**Kick-off: robotic gait trainer**

Rehabilitation hospitals retrain people after a stroke or spinal injury by moving their legs by hand, which tires two therapists in twenty minutes. They want a treadmill machine that carries part of the patient's weight and guides both hips and knees through each step. We plan 30 a year.

**Patient**
- Up to 150 kg, 1.50 to 1.85 m tall, thigh centres 200 to 350 mm apart.
- Arrives from the rear in a wheelchair up to 700 mm wide; lifting travel at least 600 mm.
- One therapist makes all fitting adjustments without tools.

**Walking**
- Hip 15° back to 30° forward, knee 0 to 65°, guided at up to 2.5 km/h. Unguided walking to 8 km/h.
- Clear walking area at least 600 x 1,150 mm.
- Takes 250 to 550 N off the patient on average, with the pelvis free to rise and fall 40 mm.
- Records the forces on the legs and the weight carried.
- Six hours' walking a day.

**Safety**
- IEC 60601-1; finger gaps to ISO 13854.
- With mains or computer dead, the patient comes down from any height within 20 s.

**Room**
- 4.5 m long including access, 1.9 m wide while a patient walks, 3.0 m ceiling. More width is allowed during loading.
- 960 kg at most.
- 230 V single phase through a lead with an IEC C19 connector, 2,500 W.

**Cost**
Build cost EUR 75,000 at most.

**Our shop and suppliers**
We have turning, milling, sheet metal, welding and electronics assembly. Within reach are foundries, injection moulders, printing bureaus, laminators, extruders, a vacuum former, sewing shops, forges, platers and painters, and the usual drive and bearing distributors.

---

## What the patient asks of the machine

From body proportions, a patient of 1.50 to 1.85 m has a thigh of 368 to 453 mm, a shank of 369 to 455 mm and hips 795 to 981 mm above the belt. One leg of a 150 kg patient weighs about 24 kg.

At 2.5 km/h a 1.05 m stride lasts 1.5 s. The knee bends 50° in a fifth of that, so it peaks near 260°/s.

## Guiding legs without blocking the wheelchair

| Choice | Taken | Alternative, and why it loses |
|---|---|---|
| Guidance | Two jointed legs over a belt | Driven footplates set the ankle's path, not hip and knee angles, and leave no belt for 8 km/h |
| Leg support | A column each side of the entrance, 962 mm apart | A central column behind the patient stands in the wheelchair's way |
| Hoist | One mast in the right column, on a trapezoidal screw | A rope winch on a portal needs a second mast, and holds only by its brake |
| Support while walking | Spring hangers | A hoist following the pelvis needs about 170 mm/s (20 mm x 2π / 0.75 s); ours runs at 50 |
| Joint drive | Right-angle gearmotor and 2:1 belt | In line on the hip axis it stands 190 mm out, and its 110 N m gearhead sees 160 N m |

The ramp rises 177 mm in 920. A 1-in-12 slope needs 2.1 m and makes the machine 5.25 m long, so the room decides for a steeper one.

## Fitting one leg to many bodies

Each leg hangs from a beam that slides 185 mm across its column. A ball lever clamps it. Slid fully out, the beams leave 800 mm between them, and the legs then swing 90° aside.

A ball screw sets hip height from 550 to 1,080 mm over the belt. The lowest part of that stroke is kept for a shorter children's leg. The lift stops going down when the ankle's load cell feels 150 N.

Thigh (340 to 490 mm) and shank (340 to 500 mm) lock in 10 mm steps with hand screws whose points enter drilled holes. A gas spring carries the thigh housing while it is set. The ankle cuff floats 70 mm sideways and turns 21° each way, so it follows the shin.

## Torque and force, axis by axis

| Axis | Needed | Provided |
|---|---|---|
| Hip | 67 N m for a straight leg at 40° (24 kg x 9.81 x 0.44 m x sin 40°), plus about 38 for the machine's leg | 1.27 x 50 x 2 x 0.88 = 112 N m, 160 peak |
| Knee | 29 N m with the shank level, plus about 10 for the machine's | 1.27 x 30 x 2 x 0.89 = 68 N m, 100 peak; 300°/s |
| Belt | 1,470 N x 0.2 friction x 0.041 m = 12 N m | 20 N m, 55 peak; 667 rpm on an 80 mm roller = 10 km/h |
| Leg lift | About 0.7 kN | 1.5 kN at 25 mm/s |
| Hoist | 1.5 kN patient, plus mast, boom and bush friction | 6 kN at 50 mm/s |

The 2:1 belts halve what the gearheads feel: 80 N m peak against 110 at the hip, 50 against 65 at the knee. The legs' pinions and hip pulleys are clamped without keys, so reversing torque finds no play.

The thigh link is 50 x 18 mm. Peak hip torque bends it at 160,000 / 7,500 = 21 MPa.

## Lifting, and coming down without power

The boom reaches 1,104 mm from the mast. A 150 kg patient stresses the 80 x 160 x 6 mast by about 24 MPa, both bending directions added. The mast's two bushes stand 405 mm apart, so each takes 1.47 x 1,104 / 405 = 4.0 kN.

The Tr32 x 6 screw has a lead angle of 3.8° against a friction angle near 5.9°, so it locks itself. A ball screw would depend on the brake.

A battery supply feeds the hoist's drive. A held button lowers the patient, also after an emergency stop. If the drive itself fails, a knob lifts the brake and a speed brace turns the motor, 1.2 mm a turn.

## What thirty a year lets us make

The printed covers have 13 shapes. At an assumed EUR 15,000 a mould, tooling would add EUR 6,500 to each first-year machine. We therefore avoid injection moulds: we use stock sections, plate, milling and printing.

| Pieces | Material | Process, and what it asks |
|---|---|---|
| Base beams, boom | S235 tube | Sawn, jig-drilled, welded; square ends |
| Columns | S235 plate, sheet and tube | Laser-cut or sawn, welded; a 2 mm shim takes up the room above the lift's spine |
| Hood, side covers | Steel sheet | Laser-cut, folded or rolled; bend radii |
| Deck, slider | Plywood, phenolic laminate | Routed flat |
| Lift spines, carriages | S235 bar, 6063-T6 square tube | Sawn, drilled; key holes through the far wall |
| Width beams, hip and knee plates, yokes | 6061-T6 | Milled; rounded pocket corners |
| Thigh links, joint pulleys | 7075-T6 | Milled, hard anodised |
| Hip and swivel shafts | 42CrMo4 | Turned; stepped diameters |
| Mast, handrails | Stainless 304 tube | Sawn or bent, welded |
| Mast bushes | Acetal | Milled 0.3 mm clear of the measured tube |
| Joint covers, cuff shells | PA12 | Sintered |
| Hip belt covers | ABS | Vacuum-formed; sloping sides |
| Pads, straps | Foam, webbing | Cut flat, curled |

We buy servos, gearheads, guides, screws, bearings, belts, load cells, drives, screens and harness.

## Cables that follow every setting

Cables run from the hood through the side beams into the columns. A loop follows each lift, a second rolls in the width beam's pocket, and a 21-link chain crosses the hip. A sensor board in each thigh gathers the knee encoder and both cuff cells onto one bus cable.

## Building and servicing

1. Weld the base; fit wheels and feet.
2. Slide rollers and deck into the endless belt, and lower them together. Fit the electrics and the hood over them.
3. Build hoist and lift units into the columns through their open fronts, then bolt the columns down with a long driver through holes in their caps.
4. Slide in the beams, pin on the bench-built legs, then lower in the mast and fit the boom.
5. Lay cables, close covers, home the joints and test the stop circuit.

Screwed panels open the columns, and the hood lifts off. Bearings are sealed.

## Check against the brief

- **150 kg patient:** missed at the thigh cuff, and to be tested at the hoist. Friction in the mast bushes is estimated to bring the screw near its 6 kN rating, where the motor has almost nothing spare. The thigh cuff is only 136 mm across inside its pad; a heavy patient needs a larger one.
- **Height 1.50 to 1.85 m:** to be tested. The three length ranges cover it, but the foot stirrup hangs about 33 mm slack on the shortest patient.
- **Thigh centres:** met, 168 mm (straps touching) to 434.
- **Wheelchair:** met for width, 800 mm clear. The ramp is steep: 170 kg needs about 315 N of push.
- **Lifting travel:** missed. The hoist travels 680 mm, but a heavy patient first draws the spring hangers out 100 mm, which leaves 580.
- **Adjustment without tools:** missed. Lengths, widths and straps need none, but changing a cuff shell or moving a weighing cell along its bar takes a hex key.
- **Joint angles:** met; hip 20° back to 40° forward, knee 0 to 75°.
- **Guided 2.5 km/h:** missed at peak torque, otherwise to be tested. One miniature guide block carries each shank, at an estimated 0.8 of its static limit at rated knee torque and 1.2 at peak. Its four M4 screws hold by friction alone. Peak torque must be capped until a second block is fitted and loaded.
- **Unguided 8 km/h:** met, 10.
- **Walking area:** met, 700 x 1,300 mm.
- **Weight support:** missed as it stands. The springs' 80 to 780 N would allow averages of 220 to 640 N over 40 mm, swinging 140 N each way. But the bore of the hanger case has no length left for closed coils, and must be made deeper.
- **Force recording:** missed for sideways force on the legs. Four cuff cells measure fore and aft and along the limb, and two weighing cells the weight carried.
- **Six hours a day:** to be tested.
- **IEC 60601-1:** to be tested; an isolation transformer is fitted.
- **Finger gaps:** missed. The knee mouth leaves 28 mm before the straight shank, but a finger can still reach the knee belt's edge, and the treadmill's drive belt is open underneath.
- **Emergency lowering:** met by calculation, 680 / 50 = 13.6 s.
- **Room:** missed in width. Guided walking takes 1.68 m over the extended beams, but unguided walking with the legs swung aside takes about 2.7 m over the handrails. Length (4.05 m) and height (2.75 m with the hoist up) are met.
- **Mass:** missed, estimated at 1,073 kg.
- **230 V, 2,500 W:** to be tested; belt at 2.5 km/h and its rated 20 N m (340 W), four leg servos (1,600 W) and 24 V supply (240 W) add up to 2,180 W before losses.
- **EUR 75,000:** not costed. Stock sections, printed covers and a single mast serve it.

The handrail is meant for 500 N at its end, about 120 MPa in the full tube. It is weaker where it is drilled for the front post, so the harness must take a fall.

Next steps. The model that follows lacks them all, and the larger thigh cuff and deeper hanger bore; those two and 1 to 8 hold up its release.

1. Lengthen the ramp to 1,350 mm (about 217 N) and add a winch that holds the wheelchair both ways.
2. Add a second guide block and dowels to each shank, sized for peak torque; its range may shrink, but must still span 369 to 455 mm.
3. Guard the knee belt's edge, and sheet the base under the drive belt.
4. Weld the handrail's front post to an undrilled tube; put buckles on the stirrups.
5. Lengthen hoist and column for 700 mm of travel, and fit a 7:1 gearhead (8.4 kN at 43 mm/s, 16.3 s down) with a screw to match.
6. Shed 113 kg plus these additions: work out aluminium hood, covers and spines, and thinner base beams.
7. Fit three-axis cuff cells, hand latches for the cuffs and locking pins for the weighing cells.
8. Cost every piece; ask the buyer whether unguided walking may take 2.7 m.

design.py (build123d, millimetres) builds the pieces and their assembly, and ends with product, the parts list, where each made piece names the folder of its shop programs. Part 1 of 7:

FILE: design.py
"""Robotic gait trainer: a treadmill, a patient hoist and two robot legs on lifting columns."""

import math
from collections import defaultdict
from contextlib import contextmanager
from functools import cache
from typing import NamedTuple

from build123d import *


# x runs across the belt, y is the walking direction from the columns' rear faces, z is up.
# A pair is a span (from, to). Sizes are given for the right side; the left is its mirror image.

CUT = Mode.SUBTRACT
CENTRE = [(0, 0)]
WAYS = {"+x": Vector(1, 0, 0), "-x": Vector(-1, 0, 0), "+y": Vector(0, 1, 0), "-y": Vector(0, -1, 0), "+z": Vector(0, 0, 1), "-z": Vector(0, 0, -1)}


def about(centre, size):
    return centre - size / 2, centre + size / 2


def wide(size):
    return about(0, size)


def onward(start, size):
    return min(start, start + size), max(start, start + size)


def grown(span, by):
    return span[0] - by, span[1] + by


def mid(span):
    return (span[0] + span[1]) / 2


def grid(us, vs):
    return [(u, v) for u in us for v in vs]


def row(start, pitch, count):
    return [start + pitch * k for k in range(count)]


def polar(radius, angle, centre=(0, 0)):
    return centre[0] + radius * math.cos(math.radians(angle)), centre[1] + radius * math.sin(math.radians(angle))


def ring(d, count=4, first=45, centre=(0, 0)):
    return [polar(d / 2, angle, centre) for angle in row(first, 360 / count, count)]


def spot(axis, at, along):
    """The point at a place of the sketch plane, so far along its axis."""
    return Vector({"x": (along, *at), "y": (at[0], along, at[1]), "z": (*at, along)}[axis])


def pose(at, z="+z", x=None):
    """A place, and the ways that a piece's z and x point there."""
    return Location(Plane(at, WAYS[x or ("+y" if "x" in z else "+x")], WAYS[z]))


class Screws(NamedTuple):
    """Like screws whose heads bear on one plane. The holes of each piece, and the screws themselves, come from it."""
    kind: str
    d: int
    length: int
    way: str
    heads: float
    spots: list

    @property
    def axis(self):
        return self.way[1]

    def depth(self, under_head):
        return self.heads + (under_head if self.way[0] == "+" else -under_head)


class Guide(NamedTuple):
    """A profile rail and its block."""
    rail_width: float
    rail_height: float
    rail_screw: int
    rail_hole: float
    sunk: float
    width: float
    length: float
    height: float
    hole_pitch: float
    screw: int
    skirt: float


class Flange(NamedTuple):
    """A servo motor or a gearhead, by its output end."""
    size: float
    length: float
    pilot: float
    circle: float
    screw: int
    shaft: float
    shaft_length: float


class Stance(NamedTuple):
    """How one leg stands: hip and knee flexion, and its settings."""
    hip: float
    knee: float
    thigh: float
    shank: float
    cuff: float
    ankle: float


# ---------------------------------------------------------------- Materials, finishes and standards

STEEL, BRIGHT, ALLOY, STAINLESS = "mild steel S235", "steel C45", "alloy steel 42CrMo4", "stainless steel 304"
ALUMINIUM, ALUMINIUM_SHEET = "aluminium 6061-T6", "aluminium 5052-H32"
WHITE, BLUE, GREY, CHARCOAL = "#eceef2 paint", "#262c80 paint", "#9a9c9e paint", "#34332f paint"
BLACK, ZINC, SATIN, CHROME = "black plastic", "zinc steel", "aluminium", "chrome"

CAP, BUTTON, FLAT, GRUB = "ISO4762", "ISO7380", "ISO10642", "ISO4026"
PITCH = {3: 0.5, 4: 0.7, 5: 0.8, 6: 1, 8: 1.25, 10: 1.5, 12: 1.75, 17: 1, 20: 2.5}
CLEARANCE = {3: 3.4, 4: 4.5, 5: 5.5, 6: 6.6, 8: 9, 10: 11, 12: 13.5}
COUNTERBORE = {3: 6.5, 4: 8, 5: 10, 6: 11, 8: 15, 10: 18, 12: 20}
CAP_HEAD = {3: 5.5, 4: 7, 5: 8.5, 6: 10, 8: 13, 10: 16, 12: 18}
BUTTON_HEAD = {3: 5.7, 4: 7.6, 5: 9.5, 6: 10.5, 8: 14}
KEYS = {14: (5, 2), 20: (6, 2.5), 25: (8, 3)}  # DIN 6885: width, and height over the shaft
KEY_LENGTH, KEYSEAT, KEY_PLAY = 20, 4, 0.3
LEAD_IN, PLAY, SLIP, BUSH_PRESS = 0.5, 0.2, 0.04, 0.05
N7, M5, M5_UNDER_18 = -0.02, 0.015, 0.012  # how far the bores and journals of press fits are off their sizes
EDGE_BREAK = 0.3  # on the cut edges of sheet, plate and tube
TAKE_UP = 3  # how far each way a drive slides to tension its belt

LIFT_GUIDE = Guide(23, 22, 6, 7, 9, 48, 84, 40, 35, 6, 5.5)  # HGR25 with HGH25CA
WIDTH_GUIDE = Guide(23, 18, 6, 7, 9, 48, 83, 33, 35, 6, 7)  # EGR25 with EGH25CA
CUFF_GUIDE = Guide(20, 11, 5, 5.5, 5.5, 40, 68, 20, 30, 4, 4)  # MLG20
RAIL_PITCH, END_SEAL = 60, 8
LEG_MOTOR = Flange(60, 105, 50, 70, 5, 14, 30)  # 400 W, 1.27 N m
LIFT_MOTOR = Flange(60, 120, 50, 70, 5, 14, 30)  # 200 W with brake, 0.64 N m
HOIST_MOTOR = Flange(80, 180, 70, 90, 6, 19, 35)  # 1 kW with brake, 3.2 N m
BELT_MOTOR = Flange(100, 165, 95, 115, 8, 19, 45)  # 1.5 kW, 4.8 N m
LEG_GEARS = HIP_GEAR, KNEE_GEAR = Flange(76, 85, 50, 64, 6, 22, 38), Flange(70, 85, 40, 58, 5, 19, 35)  # plain shafts in tapered roller bearings
LIFT_GEAR = Flange(62, 72, 40, 52, 5, 14, 35)
HOIST_GEAR = BELT_GEAR = Flange(80, 95, 60, 70, 6, 20, 40)
MOTOR_FLANGE, PLUG, PILOT_SEAT = 8, 16, 3.5
HIP_RATIO, KNEE_RATIO, LIFT_RATIO, HOIST_RATIO, BELT_RATIO = 50, 30, 10, 5, 3
TOOTH_PITCH, PULLEY_WIDTH, BELT_WIDTH, BELT_BACK = 8, 24, 21, 2.6  # 8M belts with carbon cords
PINION_TEETH, JOINT_TEETH, ROLLER_TEETH, TOOTH_GAP, PULLEY_FLANGE = 20, 40, 30, (5.4, 3.4), (57, 1)
HIP_BEARING, KNEE_BEARING, SWIVEL_BEARING = (30, 62, 16), (25, 47, 12), (25, 52, 15)
LIFT_THRUST, LIFT_STEADY, HOIST_BEARING = (17, 40, 12), (17, 35, 10), (20, 47, 14)
BUFFER, COUPLING, SENSOR = (20, 30), (40, 50), (26, 12, 8)
SENSOR_HOLES = wide(8)
BOARD, BOARD_SPACER = 1.6, 8
CABLE_PORT, PORT = 50, 25

# ---------------------------------------------------------------- Base and treadmill

LENGTH, BASE_WIDTH, TOP, SHEET = 3130, 1200, 180, 3
BEAM_X, BEAM_Y, BEAM_Z, BEAM_WALL = (477, 577), (SHEET, LENGTH - SHEET), (27, TOP - SHEET), 5
SPAN = wide(2 * BEAM_X[0])
CROSS_YS, CROSS_WIDTH, CROSS_WALL, CROSS_Z = (170, 520, 1200, 1750, 2350, 2900), 100, 4, onward(BEAM_Z[0], 50)
BEARER_YS, LOW_BEARER_YS, BEARER_WIDTH, BEARER_HEIGHT, BEARER_WALL = (43, 170, 3080), (2005, 2150), 80, 40, 6
BEARER_XS, BEARER_ROWS = (-380, -130, 130, 380), wide(40)
CASTOR_XS, CASTOR_HOLES, CASTOR_HEIGHT, CASTOR_WHEEL = wide(600), grid(wide(80), wide(50)), 132, 100
CASTOR_SCREWS = Screws(CAP, 6, 12, "+z", -4, CASTOR_HOLES)
FEET, FOOT_BOSS = grid([mid(BEAM_X)], (100, 1796, 2980)), 36
PORT_YS, PORT_Z, RISER_Y = (293, 2760), 125, 385

TREAD_WIDTH, TREAD, WALK_Y = 700, 2, (560, 1860)
ROLLER_D, ROLLER_WALL, ROLLER_YS, JOURNAL = 80, 4, (510, 1890), 25
HUB_X = (285, 300, 366, 462)  # spigot, seam, shoulder and tip
TRACK_X, TRACK_Y, TRACK_Z = (410, 470), (430, 2045), onward(CROSS_Z[1], 20)
PILLOW_HEIGHT, PILLOW_LENGTH, PILLOW_FOOT, PILLOW_HOLES = 36.5, 140, 16, wide(105)  # UCP205
ROLLER_Z = TRACK_Z[1] + PILLOW_HEIGHT
INSERT_SCREW = Screws(GRUB, 5, 5, "-z", JOURNAL / 2 + 5, [(16, 0)])
PILLOW_SCREWS, IDLER_SCREWS = [Screws(CAP, 10, length, "-z", TRACK_Z[1] + PILLOW_FOOT, [(mid(TRACK_X), y + v) for v in PILLOW_HOLES]) for y, length in zip(ROLLER_YS, (30, 55))]
# The driven roller stays put. The front one slides, and two draw bolts under the front cover tension and track the belt
IDLER_TRAVEL, IDLER_ROOM = (-10, 15), 1  # the room under the rail takes up the tolerance of its rolled plate
SLIDE_SLEEVE = (16, TRACK_Z[1] - TRACK_Z[0] + IDLER_ROOM)
NUT_BAR_X, NUT_BAR_Y, NUT_BAR_Z = about(mid(TRACK_X), 30), (1820, 2012), onward(TRACK_Z[0] - IDLER_ROOM, -20)
DRAW_BOLT = Screws(CAP, 10, 60, "-y", TRACK_Y[1], [(mid(TRACK_X), mid(NUT_BAR_Z))])
TENSION_BOLT, TENSION_AT, TENSION_LUG_Y = (10, 40), (mid(TRACK_X), TRACK_Z[1] + 10), (590, 605)
ABSORBER = 50
DECK_X, DECK_Y, DECK_WING_Y, DECK_Z = wide(936), (555, 1838), (635, 1807), onward(TRACK_Z[1] + ABSORBER, 25)
SLIDER = 1
STRIP_X, STRIP_END, STRIP_Z, REBATE = (353, 474), 2015, (DECK_Z[1], TOP), 5
STRIP_SCREWS = Screws(FLAT, 8, 45, "-z", TOP, grid([mid(TRACK_X)], [680, *row(888, 298, 4)]))
FRONT_STRIP_SCREWS = Screws(FLAT, 6, 16, "-z", TOP, grid((-240, 0, 240), [LOW_BEARER_YS[0] + BEARER_ROWS[0]]))
STEP_SHEET, SIDE_LEDGE, FRONT_LEDGE = 6, (12, 120, 25), (800, 25, 10)  # what is walked on, and the bars under its free edges
STEP_Z = onward(BEAM_Z[1], STEP_SHEET)
FRONT_COVER_SCREWS = Screws(FLAT, 6, 16, "-z", TOP, grid(BEARER_XS[1:3], [LOW_BEARER_YS[1] + BEARER_ROWS[0]]))
ENTRANCE_SCREWS = Screws(FLAT, 6, 12, "-z", STEP_Z[1], grid(BEARER_XS, [y + BEARER_ROWS[1] for y in BEARER_YS[:2]]))
SIDE_COVER_SCREWS = Screws(BUTTON, 5, 10, "-z", TOP, grid([mid(BEAM_X)], (610, 760)))
SIDE_COVER_PASS = 9  # its own two screws place the cover; those of the hood rail pass it freely
RAMP, RAMP_LIP, RAMP_KERB, RAMP_RIB_X = 920, 40, 35, (158, 162)
RAMP_SCREWS = Screws(FLAT, 6, 12, "-z", STEP_Z[1], grid(BEARER_XS, [BEARER_YS[0] + BEARER_ROWS[0]]))

RIB_Y, DRIVE_PLATE_X = (415, 425), (350, 362)
BELT_DRIVE = polar(219.6, 189, (ROLLER_YS[0], ROLLER_Z))  # the centres of a 640 belt
BELT_GEAR_SCREWS = Screws(FLAT, BELT_GEAR.screw, 20, "-x", DRIVE_PLATE_X[1], ring(BELT_GEAR.circle, centre=BELT_DRIVE))
DRIVE_PLATE_SCREWS = Screws(CAP, 8, 20, "+x", DRIVE_PLATE_X[0] - 8, grid((362, 392), (85, 135)))

# ---------------------------------------------------------------- Hood, electrics and patient's screen

HOOD_X, HOOD_Y, HOOD_TOP, HOOD_SHOULDER, HOOD_SHEET = wide(1164), (2150, 3036), 690, 210, 2
HOOD_RAIL, HOOD_RAIL_Y, HOOD_INSIDE = (75, 50, 5), (2200, 2940), HOOD_X[1] - HOOD_SHEET
HOOD_RAIL_SCREWS = Screws(BUTTON, 5, 16, "-z", TOP + HOOD_RAIL[2], grid([mid(BEAM_X)], row(2240, 330, 3)))
HOOD_SCREWS = Screws(BUTTON, 5, 8, "-x", HOOD_X[1], grid(row(2280, 290, 3), [TOP + 25]))
TRAY_X, TRAY_Y, TRAY_Z = wide(940), (2300, 3010), onward(CROSS_Z[1], 8)
TRAY_SCREW_XS = (-440, 0, 440)
TRAY_SCREWS = Screws(BUTTON, 4, 12, "-z", TRAY_Z[1], grid(TRAY_SCREW_XS, CROSS_YS[-2:]))
PANEL_X, PANEL_Y, PANEL_TOP, PANEL_SHEET = wide(900), 2940, 640, 4
PANEL_SCREWS = Screws(BUTTON, 6, 12, "-z", TRAY_Z[1] + PANEL_SHEET, grid(BEARER_XS, [PANEL_Y + 40]))
EARTH_STUD, EARTH_LUG, EARTH_XS, EARTH_Z = (6, 20), (0, 14, 7), (-430, -370), 215
PANEL_PORTS = grid((-390, -220), [385])
# Units on the drive panel: width, height and depth, then their places (x, z)
SERVO_DRIVE, SERVO_DRIVES = (50, 160, 130), grid(row(-280, 80, 8), [520])
FILTER, FILTERS = (60, 110, 60), [(-390, 270)]
SUPPLY, SUPPLIES = (60, 125, 115), [(-310, 270)]
CONTACTOR, CONTACTORS = (45, 80, 90), [(-230, 270), (-160, 270)]
SAFETY_RELAY, SAFETY_RELAYS = (23, 100, 115), [(-90, 270)]
RESISTOR, RESISTORS = (60, 165, 30), [(-370, 520), (380, 270)]
EARTH_BLOCK, EARTH_BLOCKS = (70, 60, 30), [(290, 270)]
PANEL_UNITS = [(SERVO_DRIVE, SERVO_DRIVES), (FILTER, FILTERS), (SUPPLY, SUPPLIES), (CONTACTOR, CONTACTORS), (SAFETY_RELAY, SAFETY_RELAYS), (RESISTOR, RESISTORS), (EARTH_BLOCK, EARTH_BLOCKS)]
EAR, TERMINAL = 8, 14
UNIT_SCREWS = Screws(BUTTON, 4, 8, "+y", PANEL_Y - 2, [(x, z + v) for size, places in PANEL_UNITS for x, z in places for v in wide(size[1] + 2 * EAR)])
INTERFACE, INTERFACE_AT, INTERFACE_HOLES = (190, 100), (130, 270), grid((-90, 0, 90), wide(90))
INTERFACE_PLUGS = {"supply": (-70, 35), "safety": (-42, 35), "fan": (-14, 35), "lock": (14, 35), "left cell": (42, 35), "right cell": (70, 35), "computer": (0, 0),
                   "lamps": (-68, -35), "lower limit": (-40, -35), "upper limit": (-16, -35), "left leg": (22, -35), "right leg": (62, -35)}
TRANSFORMER, TRANSFORMER_AT, TRANSFORMER_HOLES = (240, 200, 250), (-250, 2520), grid(wide(200), wide(170))
COMPUTER, COMPUTER_AT, COMPUTER_HOLES = (300, 250, 110), (200, 2520), grid(wide(320), wide(200))
BACKUP, BACKUP_AT, BACKUP_HOLES = (140, 220, 260), (-50, 2535), grid(wide(100), wide(240))
FLOOR_UNITS = (TRANSFORMER_AT, TRANSFORMER_HOLES), (COMPUTER_AT, COMPUTER_HOLES), (BACKUP_AT, BACKUP_HOLES)
FLOOR_UNIT_SCREWS = Screws(BUTTON, 6, 12, "-z", TRAY_Z[1] + SHEET, [(x + u, y + v) for (x, y), places in FLOOR_UNITS for u, v in places])
END_PANEL_Y = 3030
END_PANEL_SCREWS = Screws(BUTTON, 6, 12, "-z", TOP, grid(BEARER_XS[::3], [BEARER_YS[2] + v for v in BEARER_ROWS]))
SOCKET, SOCKETS = (48, 34, 40), grid((-420, -320, -220), [280])  # mains inlet, breaker and data ports
SOCKET_SCREWS = Screws(BUTTON, 3, 6, "-y", END_PANEL_Y + SHEET + 2, [(x + u, z) for x, z in SOCKETS for u in wide(SOCKET[0] + 2 * EAR)])
FAN, FAN_AT, FAN_HOLES = (120, 25), (330, 540), grid(wide(105), wide(105))
FAN_SCREWS = Screws(BUTTON, 3, 30, "+y", END_PANEL_Y - FAN[1], [(FAN_AT[0] + u, FAN_AT[1] + v) for u, v in FAN_HOLES])
POST, POST_Z = 60, (TOP + 15, 1700)
POST_Y = about(BEARER_YS[2], POST)
POST_SCREWS = Screws(CAP, 6, 25, "-z", POST_Z[0], grid(BEARER_XS[1:3], [BEARER_YS[2] + v for v in BEARER_ROWS]))
POST_PORT_ZS = (620, 1460)
SCREEN, SCREEN_Z, SCREEN_PLATE_Y = (890, 505, 50), 1636, onward(POST_Y[0], -4)
VESA_200, VESA_100 = grid(wide(200), wide(200)), grid(wide(100), wide(100))
SCREEN_SCREWS = Screws(BUTTON, 6, 12, "+z", -4, VESA_200)
CAMERA_AT, FRONT_CAMERA_Z, CAMERA_HOLES = (mid(BEAM_X), 535), 1300, wide(60)
CAMERA_SCREWS = Screws(BUTTON, 3, 10, "-z", SHEET, grid([0], CAMERA_HOLES))

# ---------------------------------------------------------------- Column (x from its middle)

COLUMN_AT, COLUMN_X, COLUMN_Y, COLUMN_TOP = 568, wide(174), (0, 480), 1500
PAD_Z = onward(BEAM_Z[1], 20)
SOLE_Z, COLUMN_CAP_Z = onward(PAD_Z[1], 15), onward(COLUMN_TOP, -15)
WALL_Z = (SOLE_Z[1], COLUMN_CAP_Z[0])
CORNER = (25, 50)
CORNERS = grid(grown(COLUMN_X, -CORNER[0] / 2), grown(COLUMN_Y, -CORNER[1] / 2))
BAY_X, BAY_Y = grown(COLUMN_X, -CORNER[0]), grown(COLUMN_Y, -CORNER[1])
GUSSET_YS = (20, 450)
COLUMN_SCREW_YS = (75, 165, 255, 415)
COLUMN_SCREWS = Screws(CAP, 12, 30, "-z", SOLE_Z[1], grid(wide(140), COLUMN_SCREW_YS))
DRIVER_HOLE = 20  # in the cap over each of them, for a long straight driver
DOWELS, DOWEL = [(30, 40), (30, 385)], (10, 30)
DOWEL_SLOT, ANVIL_HOLE = (DOWEL[0] + SLIP, 13), 40  # in the sole plate
RISER = (mid(BEAM_X) - COLUMN_AT, RISER_Y)
SERVICE_SHEET, JAMB = 2, (5, 40)
SERVICE_YS = about(mid(COLUMN_Y), 324)
SERVICE_ZS = row(420, 346, 4)
SERVICE_SCREWS = Screws(BUTTON, 5, 8, "+x", COLUMN_X[0], grid(SERVICE_YS, SERVICE_ZS))
REAR_WALL_Y = (1, 4)
LAMP_PLATE, LAMP_ZS, STOP_Z = (86, 1432), row(1391, -32, 4), 1227
LAMP_HOLE, STOP_HOLE, MUSHROOM, STOP_STROKE = 16.2, 22.3, 40, 4
LAMP_BOARD, LAMP_BOARD_Z, LAMP_BOARD_HOLES = (80, 50), 1300, grid(wide(70), wide(40))
LAMP_PLUGS, LAMP_FEED = grid(row(-21, 14, 4), [17]), (0, -17)
MONITOR, MONITOR_AT, MONITOR_DROP = (560, 345, 40), (-667, 208, 1565), 43
MONITOR_SCREWS = Screws(BUTTON, 4, 12, "+z", -4, VESA_100)
MOUNT_SCREWS = Screws(CAP, 6, 16, "-z", COLUMN_TOP + 6, grid([56], about(MONITOR_AT[1], 90)))
MONITOR_PORT = (59, 296)
KEYBOARD, KEYBOARD_AT = (125, 300, 20), (-540, 190, COLUMN_TOP)

# ---------------------------------------------------------------- Leg lift

ARM_Z, LIFT_RANGE, LIFT_LEAD = 1086, (-360, 170), 5
SPINE_X, SPINE_Y, SPINE_SHIM_Z = wide(120), (325, 350), onward(WALL_Z[1], -2)
SPINE_FOOT_SCREWS = Screws(FLAT, 8, 30, "+z", SOLE_Z[0], grid(wide(70), [mid(SPINE_Y)]))
SPINE_CAP_SCREWS = Screws(FLAT, 8, 30, "-z", COLUMN_TOP, SPINE_FOOT_SCREWS.spots)
LIFT_RAIL_XS, LIFT_RAIL_ZS = wide(54), row(593, RAIL_PITCH, 14)
LIFT_RAIL_SCREWS = Screws(CAP, 6, 25, "-y", SPINE_Y[1] + LIFT_GUIDE.rail_height - LIFT_GUIDE.sunk, grid(LIFT_RAIL_XS, LIFT_RAIL_ZS))
# The carriage has z from the arm's middle.
CARRIAGE_X, CARRIAGE_Y, CARRIAGE_Z, CARRIAGE_WALL = wide(120), onward(SPINE_Y[1] + LIFT_GUIDE.height, 120), wide(230), 10
BLOCK_ZS = wide(140)
LIFT_BLOCK_SCREWS = Screws(CAP, 6, 16, "-y", CARRIAGE_Y[0] + CARRIAGE_WALL, [(x + u, z + v) for x, z in grid(LIFT_RAIL_XS, BLOCK_ZS) for u, v in grid(*[wide(LIFT_GUIDE.hole_pitch)] * 2)])
NUT_PLATE_Z = onward(CARRIAGE_Z[0], -15)
NUT_PLATE_SCREWS = Screws(CAP, 5, 25, "+z", NUT_PLATE_Z[0], grid(grown(CARRIAGE_X, -CARRIAGE_WALL / 2), (402, 422)))
BALL_SCREW, BALL_SCREW_AT, BALL_NUT, BALL_NUT_CIRCLE = 25, (0, 438), 40, 51  # SFU2505
BALL_NUT_SCREWS = Screws(CAP, 6, 20, "+z", NUT_PLATE_Z[0] - 10, ring(BALL_NUT_CIRCLE, centre=BALL_SCREW_AT))
BRACKET_X, SLOT_STRIP_Y = wide(66), (477, 479)
THRUST_BRACKET_Z = onward(ARM_Z + LIFT_RANGE[0] + NUT_PLATE_Z[0] - BUFFER[1], -30)
STEADY_BRACKET_Z = onward(ARM_Z + LIFT_RANGE[1] + CARRIAGE_Z[1] + BUFFER[1], 30)
LIFT_GEAR_Z = THRUST_BRACKET_Z[1] - 102
THRUST_SCREWS, STEADY_SCREWS, LIFT_BRACKET_SCREWS = [Screws(FLAT, 10, 45, "+y", SPINE_Y[0], grid(wide(40), [z])) for z in (mid(THRUST_BRACKET_Z), mid(STEADY_BRACKET_Z), LIFT_GEAR_Z + 15)]
LIFT_GEAR_SCREWS = Screws(FLAT, LIFT_GEAR.screw, 16, "-z", LIFT_GEAR_Z + 10, ring(LIFT_GEAR.circle, centre=BALL_SCREW_AT))
SLOT_STRIP_SCREWS = Screws(BUTTON, 4, 8, "-y", SLOT_STRIP_Y[1], grid(wide(36), (mid(THRUST_BRACKET_Z), mid(STEADY_BRACKET_Z))))
LIFT_BUFFER_AT = (0, 394)
SLOT_FOOT, BRUSH_BACK, BRISTLES = ARM_Z + LIFT_RANGE[0] + CARRIAGE_Z[0] - 25, (10, 3), 1.5
# A limit sensor faces the end of a guide block at each end of the stroke.
LIFT_LIMIT_X, LIFT_LIMIT_ZS = -46, grown([ARM_Z + travel + z for travel, z in zip(LIFT_RANGE, BLOCK_ZS)], LIFT_GUIDE.length / 2 + 20)
LIFT_LIMIT_SCREWS = Screws(CAP, 3, 10, "-y", SPINE_Y[1] + 5, [(LIFT_LIMIT_X, z + v) for z, v in grid(LIFT_LIMIT_ZS, SENSOR_HOLES)])
CLIP, CLIP_AT = 20, (-72, 680)
CLIP_SCREW = Screws(BUTTON, 5, 10, "+x", SPINE_X[0] - 2, [(mid(SPINE_Y), CLIP_AT[1] + CLIP)])

# ---------------------------------------------------------------- Width slide and swing (z from the arm's middle)

WIDTH_RANGE = (-100, 85)
SWING = 90  # a leg is slid out before it is swung aside
FACE_PLATE_X, FACE_PLATE_Y = (-79, 86), onward(CARRIAGE_Y[1], 12)
FACE_PLATE_SCREWS = Screws(CAP, 8, 20, "-y", FACE_PLATE_Y[1], [(28, 25), *grid(wide(56), (-105, -25, 105))])
CARRIAGE_PORT = (-37, 26)
WIDTH_BLOCK_X = 44
WIDTH_BLOCK_SCREWS = Screws(CAP, 6, 12, "+y", FACE_PLATE_Y[0] + 6.5, [(u, v) for z in BLOCK_ZS for u, v in grid(about(WIDTH_BLOCK_X, WIDTH_GUIDE.hole_pitch), about(z, WIDTH_GUIDE.hole_pitch))])
ARM_HEIGHT = 166
ANVIL = 2
SPINDLE_AT, JAW_WIDTH, JAW_Z = (-59, 595), 38, onward(ARM_HEIGHT / 2 + SLIP + ANVIL, 30)
JAW_SCREWS = Screws(CAP, 8, 25, "+y", FACE_PLATE_Y[0] + 8, grid(about(SPINDLE_AT[0], 20), wide(2 * mid(JAW_Z))))
WIDTH_STOP_SCREW = Screws(CAP, 12, 40, "+z", -JAW_Z[1], [SPINDLE_AT])
SPINDLE_TOP, LEVER_Z, LEVER, BALL = 196, 170, 72, 26
HOUSING_X, HOUSING_Y, HOUSING_Z, HOUSING_BEVEL, COVER_WALL = (-83, 89), (506, 632), (-135, 144), 22, 3
HOUSING_SCREWS = Screws(BUTTON, 4, 12, "-x", HOUSING_X[1], grid([mid(FACE_PLATE_Y)], (-100, 0, 100)))
# The beam has x from the machine's middle.
ARM_X, ARM_Y, EAR_GAP, EAR_RADIUS = (315, 755), onward(FACE_PLATE_Y[1] + WIDTH_GUIDE.height, 57), 106, 28
SWING_AT, LOCK_AT, SWING_PIN, SWING_BUSH = (452, 652), (337, 652), 20, (24, 20, 30, 1.5)
ARM_POCKET_X, ARM_POCKET_Z, ARM_POCKET, ARM_PORT_AT = (376, 744), (-58, 48), 41, (408, -34)
ARM_PORT, BUNDLE_Y, CABLE_BAY_X, CABLE_BAY_TOP, FAIRLEAD = 25, ARM_Y[0] + 15, 376, -18, 30
WRAP, WRAP_X, WRAP_PITCH = (17, 1.5, 14), (436, 616), 20  # bore, wall and band
WIDTH_RAIL_XS = row(500, RAIL_PITCH, 5)
WIDTH_RAIL_SCREWS = Screws(CAP, 6, 20, "+y", ARM_Y[0] - WIDTH_GUIDE.rail_height + WIDTH_GUIDE.sunk, grid(WIDTH_RAIL_XS, BLOCK_ZS))
END_WASHER, SWING_PIN_Z = (30, 4), (9 - ARM_HEIGHT / 2, ARM_HEIGHT / 2 - 5)
SWING_PIN_SCREW = Screws(BUTTON, 8, 20, "+z", SWING_PIN_Z[0] - END_WASHER[1], CENTRE)
LOCK_PIN, ARM_CHAMFER, STOP_GROOVE = (10, 6), 2, 10

# ---------------------------------------------------------------- Hip unit (y and z from the hip axis)

HIP_Y, SHANK = 1100, 340
HIP_RANGE, KNEE_RANGE, THIGH_RANGE = (-20, 40), (0, 75), (340, 490)  # a human hip extends 20 degrees
RIGHT_STANCE, LEFT_STANCE = Stance(0, 3, 440, 340, 280, 4), Stance(17, 31, 450, 350, 265, 27)

INNER_PLATE_X, OUTER_PLATE_X, HIP_WEB = (344, 364), (438, 458), 6
BETWEEN_PLATES = (INNER_PLATE_X[1], OUTER_PLATE_X[0])
ROOT_X, ROOT_END, TENON_END, ROOT_PORT_AT = 318, -380, -340, (400, ARM_PORT_AT[1])
ROOT_Z = wide(EAR_GAP - 2 * SWING_BUSH[3] - PLAY)
HIP_PLATE_Z = (-56, 84)
HIP_PLATE = [(ROOT_END, HIP_PLATE_Z[0]), (44, HIP_PLATE_Z[0], 44), (44, 60, 35), (-92, HIP_PLATE_Z[1], 50), (ROOT_END, HIP_PLATE_Z[1])]
WAIST = (-116, -24, 14)  # under it the housing of the shortest thigh swings back
HIP_WAIST = [(-130, HIP_PLATE_Z[0], 10), WAIST, (-36, HIP_PLATE_Z[0], 40)]
BRIDGE_Y, BRIDGE_Z = (ROOT_END, -94), onward(HIP_PLATE_Z[1], -18)
TENON_SPOTS, BRIDGE_SPOTS = grid((-369, -351), (-6, 38)), grid((-364, -300, -220, -140), [mid(BRIDGE_Z)])
INNER_TENON_SCREWS = Screws(CAP, 8, 25, "+x", INNER_PLATE_X[0] + 9, TENON_SPOTS)
OUTER_TENON_SCREWS = Screws(CAP, 8, 25, "-x", OUTER_PLATE_X[1] - 9, TENON_SPOTS)
INNER_BRIDGE_SCREWS = Screws(CAP, 6, 25, "+x", INNER_PLATE_X[0] + 7, BRIDGE_SPOTS)
OUTER_BRIDGE_SCREWS = Screws(CAP, 6, 25, "-x", OUTER_PLATE_X[1] - 7, BRIDGE_SPOTS)
HIP_DRIVE = polar(137.6, 172)  # the centres of a 520 belt
HIP_DRIVE_X, HIP_DRIVE_PLATE, SLOT_WASHER = onward(INNER_PLATE_X[0] + HIP_WEB, 8), (116, 80), (23, 4)
HIP_DRIVE_SCREWS = Screws(CAP, 8, 20, "+x", INNER_PLATE_X[0] - SLOT_WASHER[1], [(HIP_DRIVE[0] + u, HIP_DRIVE[1] + v) for u, v in grid(wide(94), (-19, 7))])
HIP_GEAR_SCREWS = Screws(FLAT, HIP_GEAR.screw, 16, "+x", HIP_DRIVE_X[0], ring(HIP_GEAR.circle, centre=HIP_DRIVE))
HIP_PULLEY_X, LOCKING_RING = onward(INNER_PLATE_X[0] - 1, -PULLEY_WIDTH), (50, 20)
LINK_X, LINK_WIDTH, LINK_LENGTH, LINK_PILOT, LINK_GROOVE, LUG = (365, 383), 50, 298, 36, 5, 6
HIP_FLANGE, HIP_SHAFT, HIP_SHIM = (66, 12), 38, (50, 61.8, 0.5)
LINK_SCREWS = Screws(CAP, 6, 25, "-x", LINK_X[1] + HIP_FLANGE[1], ring(52, 6, 0))
HIP_STOP_X, HIP_STOP_Y, HIP_STOP_Z = onward(INNER_PLATE_X[1] - 4, 29), wide(16), (39, 65)
HIP_STOP_SCREWS = Screws(CAP, 5, 20, "+x", INNER_PLATE_X[0] + 8, grid([0], (46, 58)))
HIP_SENSOR_Z = 45
HIP_SENSOR_SCREWS = Screws(CAP, 3, 10, "-x", HIP_STOP_X[1] + 5, grid(SENSOR_HOLES, [HIP_SENSOR_Z]))
HORN_MEETS = 76  # where a horn's flank stands at the end of the range, 2 degrees short of the stop block
FRONT_HORN, REAR_HORN = HORN_MEETS - HIP_RANGE[1], 180 - HORN_MEETS - HIP_RANGE[0]
TARGET_SCREW = Screws(CAP, 5, 12, "-x", LINK_X[1], [polar(42, FRONT_HORN - 12)])
RING_ENCODER, RING_ENCODER_CIRCLE = (84, 10), 74
RING_ENCODER_SCREWS = Screws(CAP, 3, 16, "+x", OUTER_PLATE_X[0] - RING_ENCODER[1], ring(RING_ENCODER_CIRCLE))
GAS_X, GAS_Y, GAS_EYE, GAS_BODY, GAS_ROD = 376, -62, 45, (20, 222), (8, 190)
GAS_TOP_SCREW = Screws(BUTTON, 6, 16, "-x", GAS_X + 5, [(GAS_Y, -GAS_EYE)])
GAS_FOOT_SCREW = GAS_TOP_SCREW._replace(spots=[(GAS_Y, GAS_EYE)])

HANDRAIL, HANDRAIL_WALL, HANDRAIL_AT = 32, 3.5, (378, -398, 170)
HANDRAIL_RUNS, HANDRAIL_BEND, HANDRAIL_RADIUS, HANDRAIL_RISE = (380, 330), 26, 200, 15
RAIL_POST, RAIL_POST_FOOT, RAIL_POSTS = 22, (16, 12), grid(HANDRAIL_AT[:1], (-340, -112))
RAIL_POST_SCREWS = Screws(CAP, 8, 25, "+z", BRIDGE_Z[0], RAIL_POSTS)

BELT_COVER_X, BELT_COVER_WALL, BELT_COVER_DIP = (306.3, 340), 2.7, 8
HIP_COVER_X, HIP_COVER_Y, HIP_COVER_TOP, SEAM = (BELT_COVER_X[1] + 0.5, 464), (-410, -90), 96, 0.6
HIP_COVER_FLOOR = HIP_PLATE_Z[0] - COVER_WALL
BELT_COVER = [(HIP_COVER_Y[0], -66, 8), (-290, -78, 300), (-142, -78, 30), WAIST, (-22, -62, 60), (70, -62, 68), (70, 48, 66), (-30, 100, 120), (-180, 105, 200), (-290, 94, 300), (HIP_COVER_Y[0], 94, 8)]
BELT_COVER_RECESS = [(-368, -30, 10), (-180, -30, 60), (-95, 0, 14), (-95, 42, 30), (-280, 62, 200), (-368, 62, 10)]
BELT_COVER_SCREWS = Screws(BUTTON, 4, 8, "+x", BELT_COVER_X[0], [(-115, 72), (-260, 75), (-230, -46)])
OUTER_COVER_SCREWS = Screws(BUTTON, 4, 16, "-x", HIP_COVER_X[1], grid((-320, -125), (-30, 50)))
TOP_COVER_SCREWS = Screws(BUTTON, 4, 12, "+x", INNER_PLATE_X[0] - COVER_WALL, grid((-332, -180), [75]))
NOSE = [(HIP_COVER_Y[1] - 20, HIP_COVER_FLOOR, 8), (68, HIP_COVER_FLOOR, 60), (68, 60, 68), (HIP_COVER_Y[1] - 20, 95, 8)]
NOSE_SCREWS = OUTER_COVER_SCREWS._replace(spots=grid([-65], (-30, 50)))

CHAIN_X, CHAIN_HEIGHT, CHAIN_PITCH, CHAIN_LINKS, CHAIN_PLATE = (448, 474), 16, 25, 21, 2
CHAIN_TOP_SCREW = Screws(BUTTON, 5, 12, "-x", CHAIN_X[0] + CHAIN_PLATE, [(-150, -80)])
CHAIN_FOOT_SCREW = Screws(CAP, 5, 60, "-x", CHAIN_X[0] + CHAIN_PLATE, [(0, 135)])
CHAIN_HANGER_SCREWS = Screws(CAP, 4, 45, "+z", HIP_PLATE_Z[0] - 36, grid([CHAIN_X[0] - 6], about(CHAIN_TOP_SCREW.spots[0][0], 28)))
HIP_PORT = (424, -240)

# ---------------------------------------------------------------- Thigh housing (y and z from the knee axis)

KNEE_PLATE_X, KNEE_PLATE_Y, KNEE_PLATE_TOP, KNEE_BOSS = onward(LINK_X[0], 36), wide(90), 262, 34
GIB_X, GIB_FOOT = onward(KNEE_PLATE_X[0], -8), 45
GIB_SCREWS = Screws(FLAT, 6, 20, "+x", GIB_X[0], grid(wide(70), (60, 150, 250)))
LINK_STOP_SCREW = Screws(BUTTON, 6, 12, "+x", GIB_X[0], [(0, 215)])
KNOB_AT, KNOB_STUD, LINK_PLAY = (0, 222), 40, 0.1
INDEX_HOLE, INDEX_STEP, INDEX_TURNS = (5.5, 4), 10, 4 * 360  # thigh and shank are set in these steps
LINK_HOLES = [(KNOB_AT[0], KNOB_AT[1] - length) for length in range(THIGH_RANGE[0], THIGH_RANGE[1] + 1, INDEX_STEP)]
KNEE_BELT_ANGLE = 52
KNEE_DRIVE = polar(178.2, KNEE_BELT_ANGLE)  # the centres of a 600 belt
MOTOR_PLATE_X = onward(KNEE_PLATE_X[1], 8)
MOTOR_PLATE = [(-49, 78, 6), (70, 78, 30), (144, 104, 12), (144, 178, 8), (-49, 178, 6)]
MOTOR_PLATE_SCREWS = Screws(BUTTON, 6, 20, "-x", MOTOR_PLATE_X[1], grid(wide(70), row(92, 36, 3)))
KNEE_GEAR_SCREWS = Screws(FLAT, KNEE_GEAR.screw, 16, "-x", MOTOR_PLATE_X[1], ring(KNEE_GEAR.circle, centre=KNEE_DRIVE))
SHIM = (25, 31, 1)
YOKE_GAP = grown(KNEE_PLATE_X, SHIM[2])
YOKE_X, YOKE_WIDTH, YOKE_BRIDGE = grown(YOKE_GAP, 9), 56, (-150, -118)
KNEE_PULLEY_X = onward(YOKE_X[1], PULLEY_WIDTH)
KNEE_PULLEY_SCREWS = Screws(CAP, 6, 25, "-x", KNEE_PULLEY_X[1] - 7, ring(44, 6, 0))
KNEE_PIN_HEAD, KNEE_PIN_END, MAGNET = (32, 4), KNEE_PULLEY_X[1] - 9, (6, 3)
KNEE_PIN_SCREW = Screws(BUTTON, 8, 20, "-x", KNEE_PIN_END + END_WASHER[1], CENTRE)
KNEE_STOP, KNEE_STOP_RADIUS, KNEE_STOP_ARC, FIXED_STOP_ANGLE = (14, 9), 41, 40, -15  # depth and height; its ends are radial
KNEE_STOP_ANGLES = [FIXED_STOP_ANGLE + end for end in grown(KNEE_RANGE, KNEE_STOP_ARC + 2)]
STOP_DOWEL = (6, 18)
KNEE_STOP_SCREWS = Screws(CAP, 4, 12, "-z", 4.5, grid(wide(18), [0]))
KNEE_SENSOR_AT = (16, 57)
KNEE_SENSOR_SCREWS = Screws(CAP, 3, 10, "-x", KNEE_PLATE_X[1] + 5, [(KNEE_SENSOR_AT[0] + u, KNEE_SENSOR_AT[1]) for u in SENSOR_HOLES])
ENCODER, ENCODER_ARM_X = (28, 6), (341, 344)
ENCODER_SCREWS = Screws(FLAT, 3, 8, "+x", ENCODER_ARM_X[0], grid(wide(20), [0]))
ENCODER_ARM_SCREWS = Screws(CAP, 4, 16, "+x", ENCODER_ARM_X[0] + 7, grid(wide(16), [56]))
SENSOR_BOARD, SENSOR_BOARD_Z, SENSOR_BOARD_HOLES = (52, 84), 195, grid(wide(42), wide(74))
SENSOR_PLUGS = dict(zip(("encoder", "home", "bus", "ankle cell", "thigh cell"), grid([0], row(-32, 16, 5))))
CUFF_POST, CUFF_POSTS, CUFF_POST_HOLES = (45, 20), grid([0], (140, 250)), grid(wide(22), [0])
CUFF_BAR_X, BAR_WIDTH, CUFF_RAIL_ZS, RAIL_END = (266, 278), 24, row(105, RAIL_PITCH, 5), 10
CUFF_POST_SCREWS = Screws(FLAT, 8, 25, "-x", GIB_X[1], [(y + u, z + v) for y, z in CUFF_POSTS for u, v in CUFF_POST_HOLES])
CUFF_BAR_SCREWS = Screws(FLAT, 8, 30, "+x", CUFF_BAR_X[0], CUFF_POST_SCREWS.spots)
CUFF_RAIL_SCREWS = Screws(CAP, 5, 16, "+x", CUFF_BAR_X[0] - CUFF_GUIDE.rail_height + CUFF_GUIDE.sunk, grid([0], CUFF_RAIL_ZS[1:-1]))
CUFF_STOP_SCREWS = Screws(CAP, 5, 20, "+x", CUFF_BAR_X[0] - CUFF_GUIDE.rail_height, grid([0], CUFF_RAIL_ZS[::4]))

THIGH_COVER_X, THIGH_WAIST, THIGH_COVER_TOP, THIGH_WALL = (288, 444), 416, 270, 2.5
FINGER_GAP = 28  # stays open in front of the straight shank, for the 25 of ISO 13854
KNEE_MOUTH, GUARD_RADIUS, GUARD_ANGLES, GUARD_TOP = (YOKE_WIDTH / 2 + FINGER_GAP, 15), 56, (125, 330), -18
CHEEK_DISC = (110, 0.8)
THIGH_SIDE = [(-100, -100, 100), (72, -100, 100), (150, 45, 100), (150, THIGH_COVER_TOP, 10), (-56, THIGH_COVER_TOP, 12), (-56, 90, 30), (-100, 45, 100)]
THIGH_SCOOP = [(-130, 92, 14), (0, 92, 30), (62, 160, 40), (62, 300, 14), (-130, 300, 14)]
THIGH_BACK = [(166, -60, (314, 406)), (196, -90, (302, 411)), (258, -90, (302, 411)), (268, -83, (305, 409))]  # height, rear face and width
GAS_BULGE = [(46, 76), (62, 130), (62, 192)]
TOWER_X, TOWER_Y, TOWER_TOP = (298, 410), (76, 147), 345
INNER_THIGH_SCREWS = Screws(CAP, 4, 10, "+x", GIB_X[0] - 3, [(-34, 105), (-35, 222), (35, 222)])
OUTER_THIGH_SCREWS = Screws(CAP, 4, 12, "-x", KNEE_PLATE_X[1] + 3, [(-34, 236), (34, 236), (34, 210)])
SEAM_SCREWS = Screws(CAP, 3, 10, "-x", GAS_X + 4, [(-93, 178)])
THIGH_PORT, CELL_PORT = (54, 193), (-36, 180)

# ---------------------------------------------------------------- Shank, ankle and cuffs

LOAD_CELL, LOAD_CELL_CIRCLE = (50, 14), 36
CUFF_BRACKET_X, CUFF_BRACKET, CLAMP_LUG_Y = onward(CUFF_BAR_X[0] - CUFF_GUIDE.height, -10), 50, (26, 38)
CUFF_BRACKET_SCREWS = Screws(CAP, 4, 10, "+x", CUFF_BRACKET_X[0] + 5, grid(*[wide(CUFF_GUIDE.hole_pitch)] * 2))
# A cuff has x from its load cell's face: inside radius of the shell, then the heights of shell, pad and strap.
# These are the adult cuffs, which meet below a hip width of 330; the smaller ones for children are left out
THIGH_CUFF, ANKLE_CUFF = (74, (-85, 45), (-85, 5), (-85, -45)), (52, (-45, 50), (-50, 30), (-20, 20))
CUFF_SHELL, CUFF_BOSS, CUFF_PAD, WEBBING = 8, 16, 6, 2
CUFF_PLATE, CUFF_RIB, WASHER, BUCKLE = (70, 90, 5), 18, (12, 1.6), (30, 48, 12)
THIGH_BUCKLE_ANGLE, ANKLE_BUCKLE_ANGLE = 110, 225
CUFF_CELL_SCREWS = Screws(CAP, 6, 16, "+x", 6.5, ring(LOAD_CELL_CIRCLE, first=0))
CUFF_PLATE_SCREWS = Screws(FLAT, 6, 12, "+x", -CUFF_PLATE[2], ring(LOAD_CELL_CIRCLE))
SHELL_SCREWS = Screws(BUTTON, 6, 16, "+x", -CUFF_BOSS, grid(wide(48), wide(CUFF_PLATE[1] - CUFF_RIB)))
STIRRUP, HEEL_STRAP_Z = (84, 40, -122), (-90, -60)
SHANK_BAR_X, SHANK_RAIL_ZS, SHANK_FOOT, SHANK_BLOCK_Z = (310, 322), row(-310, RAIL_PITCH, 8), -345, -90
YOKE_PAD_X = SHANK_BAR_X[1] + CUFF_GUIDE.height
SHANK_BLOCK_SCREWS = Screws(CAP, 4, 20, "-x", YOKE_PAD_X + 15, grid(wide(CUFF_GUIDE.hole_pitch), about(SHANK_BLOCK_Z, CUFF_GUIDE.hole_pitch)))
SHANK_STOP_ZS = SHANK_RAIL_ZS[3::4]
SHANK_RAIL_SCREWS = Screws(CAP, 5, 12, "-x", SHANK_BAR_X[1] + CUFF_GUIDE.rail_height - CUFF_GUIDE.sunk, [(0, z) for z in SHANK_RAIL_ZS if z not in SHANK_STOP_ZS])
SHANK_STOP_SCREWS = Screws(CAP, 5, 20, "-x", SHANK_BAR_X[1] + CUFF_GUIDE.rail_height, grid([0], SHANK_STOP_ZS))
SHANK_LUG_SCREWS = Screws(CAP, 5, 16, "-y", YOKE_WIDTH / 2 + 8, grid((352, 372), [mid(YOKE_BRIDGE)]))
INDEX_HOLES = grid([mid(SHANK_BAR_X)], row(mid(YOKE_BRIDGE), INDEX_STEP, 17))
LIFTER, LIFTER_Z, LIFTER_BEND, LIFTER_REACH = 6, about(-128, 30), 40, 170
LIFTER_SCREWS = Screws(BUTTON, 4, 16, "+x", SHANK_BAR_X[0] - LIFTER, grid([0], about(mid(LIFTER_Z), 18)))
LIFTER_KNEE, LIFTER_HOLE = (SHANK_BAR_X[0], 22), 9
LIFTER_EYE = polar(-LIFTER / 2, LIFTER_BEND, polar(LIFTER_REACH - 14, 90 + LIFTER_BEND, LIFTER_KNEE))
TOE_CORD, TOE_STRAP, TOE_SLING_X, TOE_SLING_Z = (28, 4), 20, (122, 212), (-435, -350)
TOE_CORD_Z = mid(LIFTER_Z) - 2 - TOE_CORD[0] / 2
# The ankle has z from its axis.
ANKLE_BLOCK_X, ANKLE_RODS, ANKLE_ROD, ANKLE_ROD_X = (292, SHANK_BAR_X[0]), grid(wide(60), [36]), 12, (262, 382)
ANKLE_BUSH = (18, 50)
ANKLE_BLOCK_SCREWS = Screws(CAP, 6, 20, "+x", ANKLE_BLOCK_X[0] + 8, grid([0], (22, 48)))
ANKLE_PLATE_X, ROD_TIE_X = onward(ANKLE_ROD_X[0], -16), onward(ANKLE_ROD_X[1], 8)
ANKLE_PLATE_SCREWS = Screws(FLAT, 6, 30, "+x", ANKLE_PLATE_X[0], ANKLE_RODS)
ROD_TIE_SCREWS = Screws(BUTTON, 6, 16, "-x", ROD_TIE_X[1], ANKLE_RODS)
ANKLE_PIN, PIVOT_BUSH, END_FLOAT = 20, (24, 16, 28, 2), 0.1
ANKLE_STOP, ANKLE_STOP_RADIUS, ANKLE_STOP_ANGLE, ANKLE_STOP_POCKET = (4, 16), 20, 45, 6
ANKLE_STOPS = [polar(ANKLE_STOP_RADIUS, angle) for angle in (ANKLE_STOP_ANGLE, 180 - ANKLE_STOP_ANGLE)]
ANKLE_RANGE = wide(42)
ANKLE_HUB_X = onward(ANKLE_PLATE_X[0] - PIVOT_BUSH[3] - END_FLOAT, -9)
KEEPER = (26, 3)
ANKLE_PIN_SCREW = Screws(BUTTON, 6, 12, "-x", ANKLE_PLATE_X[1] + KEEPER[1], CENTRE)

# ---------------------------------------------------------------- Hoist in the right column (x from its middle)

HOIST_RANGE, HOIST_LEAD = (-480, 200), 6
MAST_X, MAST_Y, MAST_WALL, MAST_RADIUS = wide(80), (48, 208), 6, 12
LEAD_SCREW, LEAD_SCREW_AT, LEAD_NUT, LEAD_NUT_CIRCLE, SAFETY_NUT = 32, (0, 275), 50, 66, 36  # Tr32x6
THRUST_HOUSING, THRUST_HOUSING_CIRCLE = (90, 37), 75
CROSSHEAD_Z = onward(SOLE_Z[1] + THRUST_HOUSING[1] + SAFETY_NUT - HOIST_RANGE[0], 25)
MAST_FOOT_Z = onward(CROSSHEAD_Z[1], 20)
MAST_Z = (MAST_FOOT_Z[1], 2350)
SHELF_Z = onward(CROSSHEAD_Z[1] + HOIST_RANGE[1] + BUFFER[1], 20)
HOUSING_FOOT_SCREWS = Screws(CAP, 6, 25, "-z", 12, ring(THRUST_HOUSING_CIRCLE))
LEAD_NUT_SCREWS = Screws(CAP, 6, 25, "+z", CROSSHEAD_Z[0] - 12, ring(LEAD_NUT_CIRCLE, centre=LEAD_SCREW_AT))
MAST_AT = (0, mid(MAST_Y))
MAST_SCREWS = Screws(CAP, 12, 45, "+z", CROSSHEAD_Z[0], grid(wide(36), about(MAST_AT[1], 110)))
MAST_BUSH_X, MAST_BUSH_Y, MAST_BUSH, BUSH_SLEEVE = wide(120), grown(MAST_Y, 14), 40, (10.8, 29)
MAST_BUSH_SCREWS = Screws(CAP, 8, 40, "-z", MAST_BUSH - 9, grid(wide(102), about(MAST_AT[1], 130)))
HOIST_BUFFERS = grid(wide(102), MAST_AT[1:])
PILLAR, PILLARS = (16, 107), grid(wide(100), about(LEAD_SCREW_AT[1], 68))
HOIST_PLATE_Z = onward(SHELF_Z[1] + PILLAR[1], 10)
PILLAR_SCREWS = Screws(CAP, 8, 130, "-z", HOIST_PLATE_Z[1], PILLARS)
HOIST_GEAR_SCREWS = Screws(FLAT, HOIST_GEAR.screw, 20, "+z", HOIST_PLATE_Z[0], ring(HOIST_GEAR.circle, centre=LEAD_SCREW_AT))

# On the column's outer wall: the lowering button, and the knob that lifts the hoist's brake
LOWERING_AT, LOWERING_STROKE, CONTACT_BLOCK, OUTER_WALL_X = (221, 1330), 3, 36, onward(COLUMN_X[1] - 1, -4)
BRAKE_Z, BRAKE_THREAD, BRAKE_STUD = -135, (24, HOIST_MOTOR.size / 2), 63
BRAKE_AT = (LEAD_SCREW_AT[1], HOIST_PLATE_Z[1] + HOIST_GEAR.length - BRAKE_Z)
LIMIT_ZS = [mid(CROSSHEAD_Z) + travel for travel in HOIST_RANGE]
LIMIT_SCREWS = Screws(CAP, 3, 10, "+y", SPINE_Y[0] - 5, grid(SENSOR_HOLES, LIMIT_ZS))
MAST_HEAD, MAST_HEAD_Z = (170, 240), onward(MAST_Z[1], 20)
BOOM_FOOT_Z = onward(MAST_HEAD_Z[1], 15)
BOOM_SCREWS = Screws(CAP, 12, 35, "-z", BOOM_FOOT_Z[1], [(s * x, MAST_AT[1] + s * y) for s in (1, -1) for x, y in ((66, 100), (66, 25), (18, 100))])

# ---------------------------------------------------------------- Boom (x from the swivel to the mast, z from its underside)

SWIVEL_Y = 1075
BOOM_REACH = math.hypot(COLUMN_AT, SWIVEL_Y - MAST_AT[1])
BOOM_ANGLE = math.degrees(math.atan2(MAST_AT[1] - SWIVEL_Y, COLUMN_AT))
BOOM_X, BOOM_Y, BOOM_Z, BOOM_WALL = (55, round(BOOM_REACH) + 70), wide(80), (0, 120), 5
BOOM_PORT_X, BOOM_TOP_PORT_X = 270, 100
SWIVEL_BLOCK_X, SWIVEL_BLOCK_Y = wide(90), wide(136)
STOP_PIN, STOP_PIN_RADIUS = (10, 50), 46
DISC_PIN_AT = polar(STOP_PIN_RADIUS, BOOM_ANGLE - 90)
SWIVEL_RANGE = wide(360 - 4 * math.degrees(math.asin(STOP_PIN[0] / 2 / STOP_PIN_RADIUS)))
SWIVEL_BLOCK_SCREWS = Screws(CAP, 10, 30, "-x", BOOM_X[0], grid(wide(112), (20, 100)))
DISC, DISC_Z, NOTCH_RADIUS, LOCK_ROLLER = 174, (-56, -44), 85, 22
CROSS_PLATE_Z, HANGER_BAR_X, SWIVEL_NECK = onward(DISC_Z[0], -15), about(185, 8), 32
SWIVEL_HEAD_SCREWS = Screws(CAP, 8, 35, "+z", CROSS_PLATE_Z[0] - 10, ring(52))
SWIVEL_THREAD, SWIVEL_WASHER, SWIVEL_BORE = (17, 21), 6, 11
HANGER_BAR_SCREWS = Screws(CAP, 8, 25, "-x", HANGER_BAR_X[1], grid((-34, 0, 34), [mid(CROSS_PLATE_Z)]))
HANGER_HOLE_Z, WEIGH_CELL = -100, 94
# Under each weighing cell a spring hanger lets the pelvis rise and fall; z is from its top. Together they unload 80 to 780 N, and then bottom.
SPRING_CASE, SPRING_ROD, SPRING_PISTON_Z, FLOAT, STRAP_EYE = (40, 180), 12, (-20, -12), 100, 212
WEIGH_SCREW = Screws(CAP, 10, 30, "-x", HANGER_BAR_X[1] + 11, [(0, HANGER_HOLE_Z)])
LOCK_PLATE_Z, LOCK_LEVER_Z, LOCK_PIVOT, PLUNGER_AT, LOCK_LIFT = (-8, 0), (-38, -32), (NOTCH_RADIUS, -60), (NOTCH_RADIUS, 35, -24), 13.5
ROLLER_STUD, ROLLER_THREAD, ROLLER_SPACER, ROLLER_WASHER = (10, 23), 12, (18, 5), (20, 2)  # KR22
LOCK_PLATE_SCREWS = Screws(FLAT, 5, 16, "+z", LOCK_PLATE_Z[0], grid((110, 220), (-20, 0)))
LOCK_PIVOT_SCREW = Screws(CAP, 6, 40, "+z", LOCK_LEVER_Z[0] - PLAY - KEEPER[1], [LOCK_PIVOT])
SOLENOID_X, PLUNGER, PLUNGER_COLLAR = (150, 215), 12, 16
SOLENOID_SCREWS = Screws(BUTTON, 4, 8, "+z", LOCK_PLATE_Z[0] - 2, grid(grown(SOLENOID_X, -12), about(PLUNGER_AT[1], 50)))
LOCK_SPRING, LOCK_SPRING_LENGTH = (16, 1.2), SOLENOID_X[0] - PLUNGER_AT[0] - PLUNGER_COLLAR

# ---------------------------------------------------------------- Harness (x and y from the swivel axis)

VEST, VEST_Z, STRAP = (320, 230), (1200, 1348), (40, 3)
STRAP_FORK, LEG_LOOP, LEG_LOOP_AT, HARNESS_RING_AT = (163, 0, 1650), (176, 50), (102, 0, 1020), (132, -88, 1180)


# ---------------------------------------------------------------- Features that the pieces are built from

PIECES = {}


def piece(**entry):
    """Lists a piece under its function's name, and builds it once."""
    def listed(make):
        make = cache(make)
        make.title = make.__name__.removeprefix("make_").replace("_", " ").capitalize()
        PIECES[make.title] = entry if "bought" in entry else {"folder": make.__name__.removeprefix("make_"), **entry}
        return make
    return listed


def made(material, finish, **more):
    return piece(material=material, finish=finish, **more)


def bought(name, grams, finish="steel", material="steel", **more):
    return piece(bought=name, grams=grams, finish=finish, material=material, **more)


def turn_at(a, b, c):
    """The ways into and out of the corner b, and the angle turned there (left is positive)."""
    into, out = (Vector(*b[:2]) - Vector(*a[:2])).normalized(), (Vector(*c[:2]) - Vector(*b[:2])).normalized()
    return into, out, math.atan2(into.cross(out).Z, into.dot(out))


def outline(corners):
    """A face through corners (u, v), or (u, v, radius) where they are rounded."""
    ends, edges = [], []
    for a, b, c in zip(corners[-1:] + corners, corners, corners[1:] + corners[:1]):
        into, out, angle = turn_at(a, b, c)
        point, radius = Vector(*b[:2]), sum(b[2:])
        reach = radius * math.tan(abs(angle) / 2)
        ends.append((point - into * reach, point + out * reach))
        if reach > 1e-6:
            middle = point + (out - into).normalized() * radius * (1 / math.cos(angle / 2) - 1)
            edges.append(Edge.make_three_point_arc(ends[-1][0], middle, ends[-1][1]))
    edges += [Edge.make_line(p[1], q[0]) for p, q in zip(ends, ends[1:] + ends[:1]) if (p[1] - q[0]).length > 1e-6]
    face = Face(Wire(edges))
    return face if face.normal_at().Z > 0 else -face


def inset(corners, by, closed=True):
    """The same corners moved to the left of their way: inward, if they run anticlockwise."""
    moved = []
    for k, b in enumerate(corners):
        into, out, angle = turn_at(corners[k - 1], b, corners[(k + 1) % len(corners)])
        if not closed and k in (0, len(corners) - 1):
            into, out, angle = (out, out, 0) if k == 0 else (into, into, 0)
        point = Vector(*b[:2]) + Vector(0, 0, 1).cross(into + out).normalized() * (by / math.cos(angle / 2))
        moved.append((point.X, point.Y, *[max(r - by * math.copysign(1, angle), 0.5) for r in b[2:] if r]))
    return moved


def rectangle(us, vs, radius=0):
    return [(us[0], vs[0], radius), (us[1], vs[0], radius), (us[1], vs[1], radius), (us[0], vs[1], radius)]


def hexagon(flats):
    return ring(flats / math.cos(math.pi / 6), 6, 0)


def plane(axis, at):
    """The sketch plane square to an axis: (y, z) for x, (x, z) for y and (x, y) for z."""
    return {"x": Plane.YZ.offset(at), "y": Plane.XZ.offset(-at), "z": Plane.XY.offset(at)}[axis]


def prism(axis, corners, span, mode=Mode.ADD, edge=0):
    """Extrudes an outline over a span of the axis; edge rounds both rims."""
    with BuildPart() as solid:
        with BuildSketch(plane(axis, span[0])):
            add(outline(corners))
        extrude(amount=span[1] - span[0], dir=WAYS["+" + axis])
        if edge:
            rims = solid.edges().group_by(Axis((0, 0, 0), WAYS["+" + axis]))
            fillet(rims[0] + rims[-1], edge)
    add(solid.part, mode=mode)


def block(xs, ys, zs, mode=Mode.ADD):
    with Locations((mid(xs), mid(ys), mid(zs))):
        Box(xs[1] - xs[0], ys[1] - ys[0], zs[1] - zs[0], mode=mode)


def rods(axis, spots, d, span, mode=Mode.ADD):
    with Locations(*[pose(spot(axis, at, mid(span)), "+" + axis) for at in spots]):
        Cylinder(d / 2, span[1] - span[0], mode=mode)


def holes(axis, spots, d, span):
    rods(axis, spots, d, span, CUT)
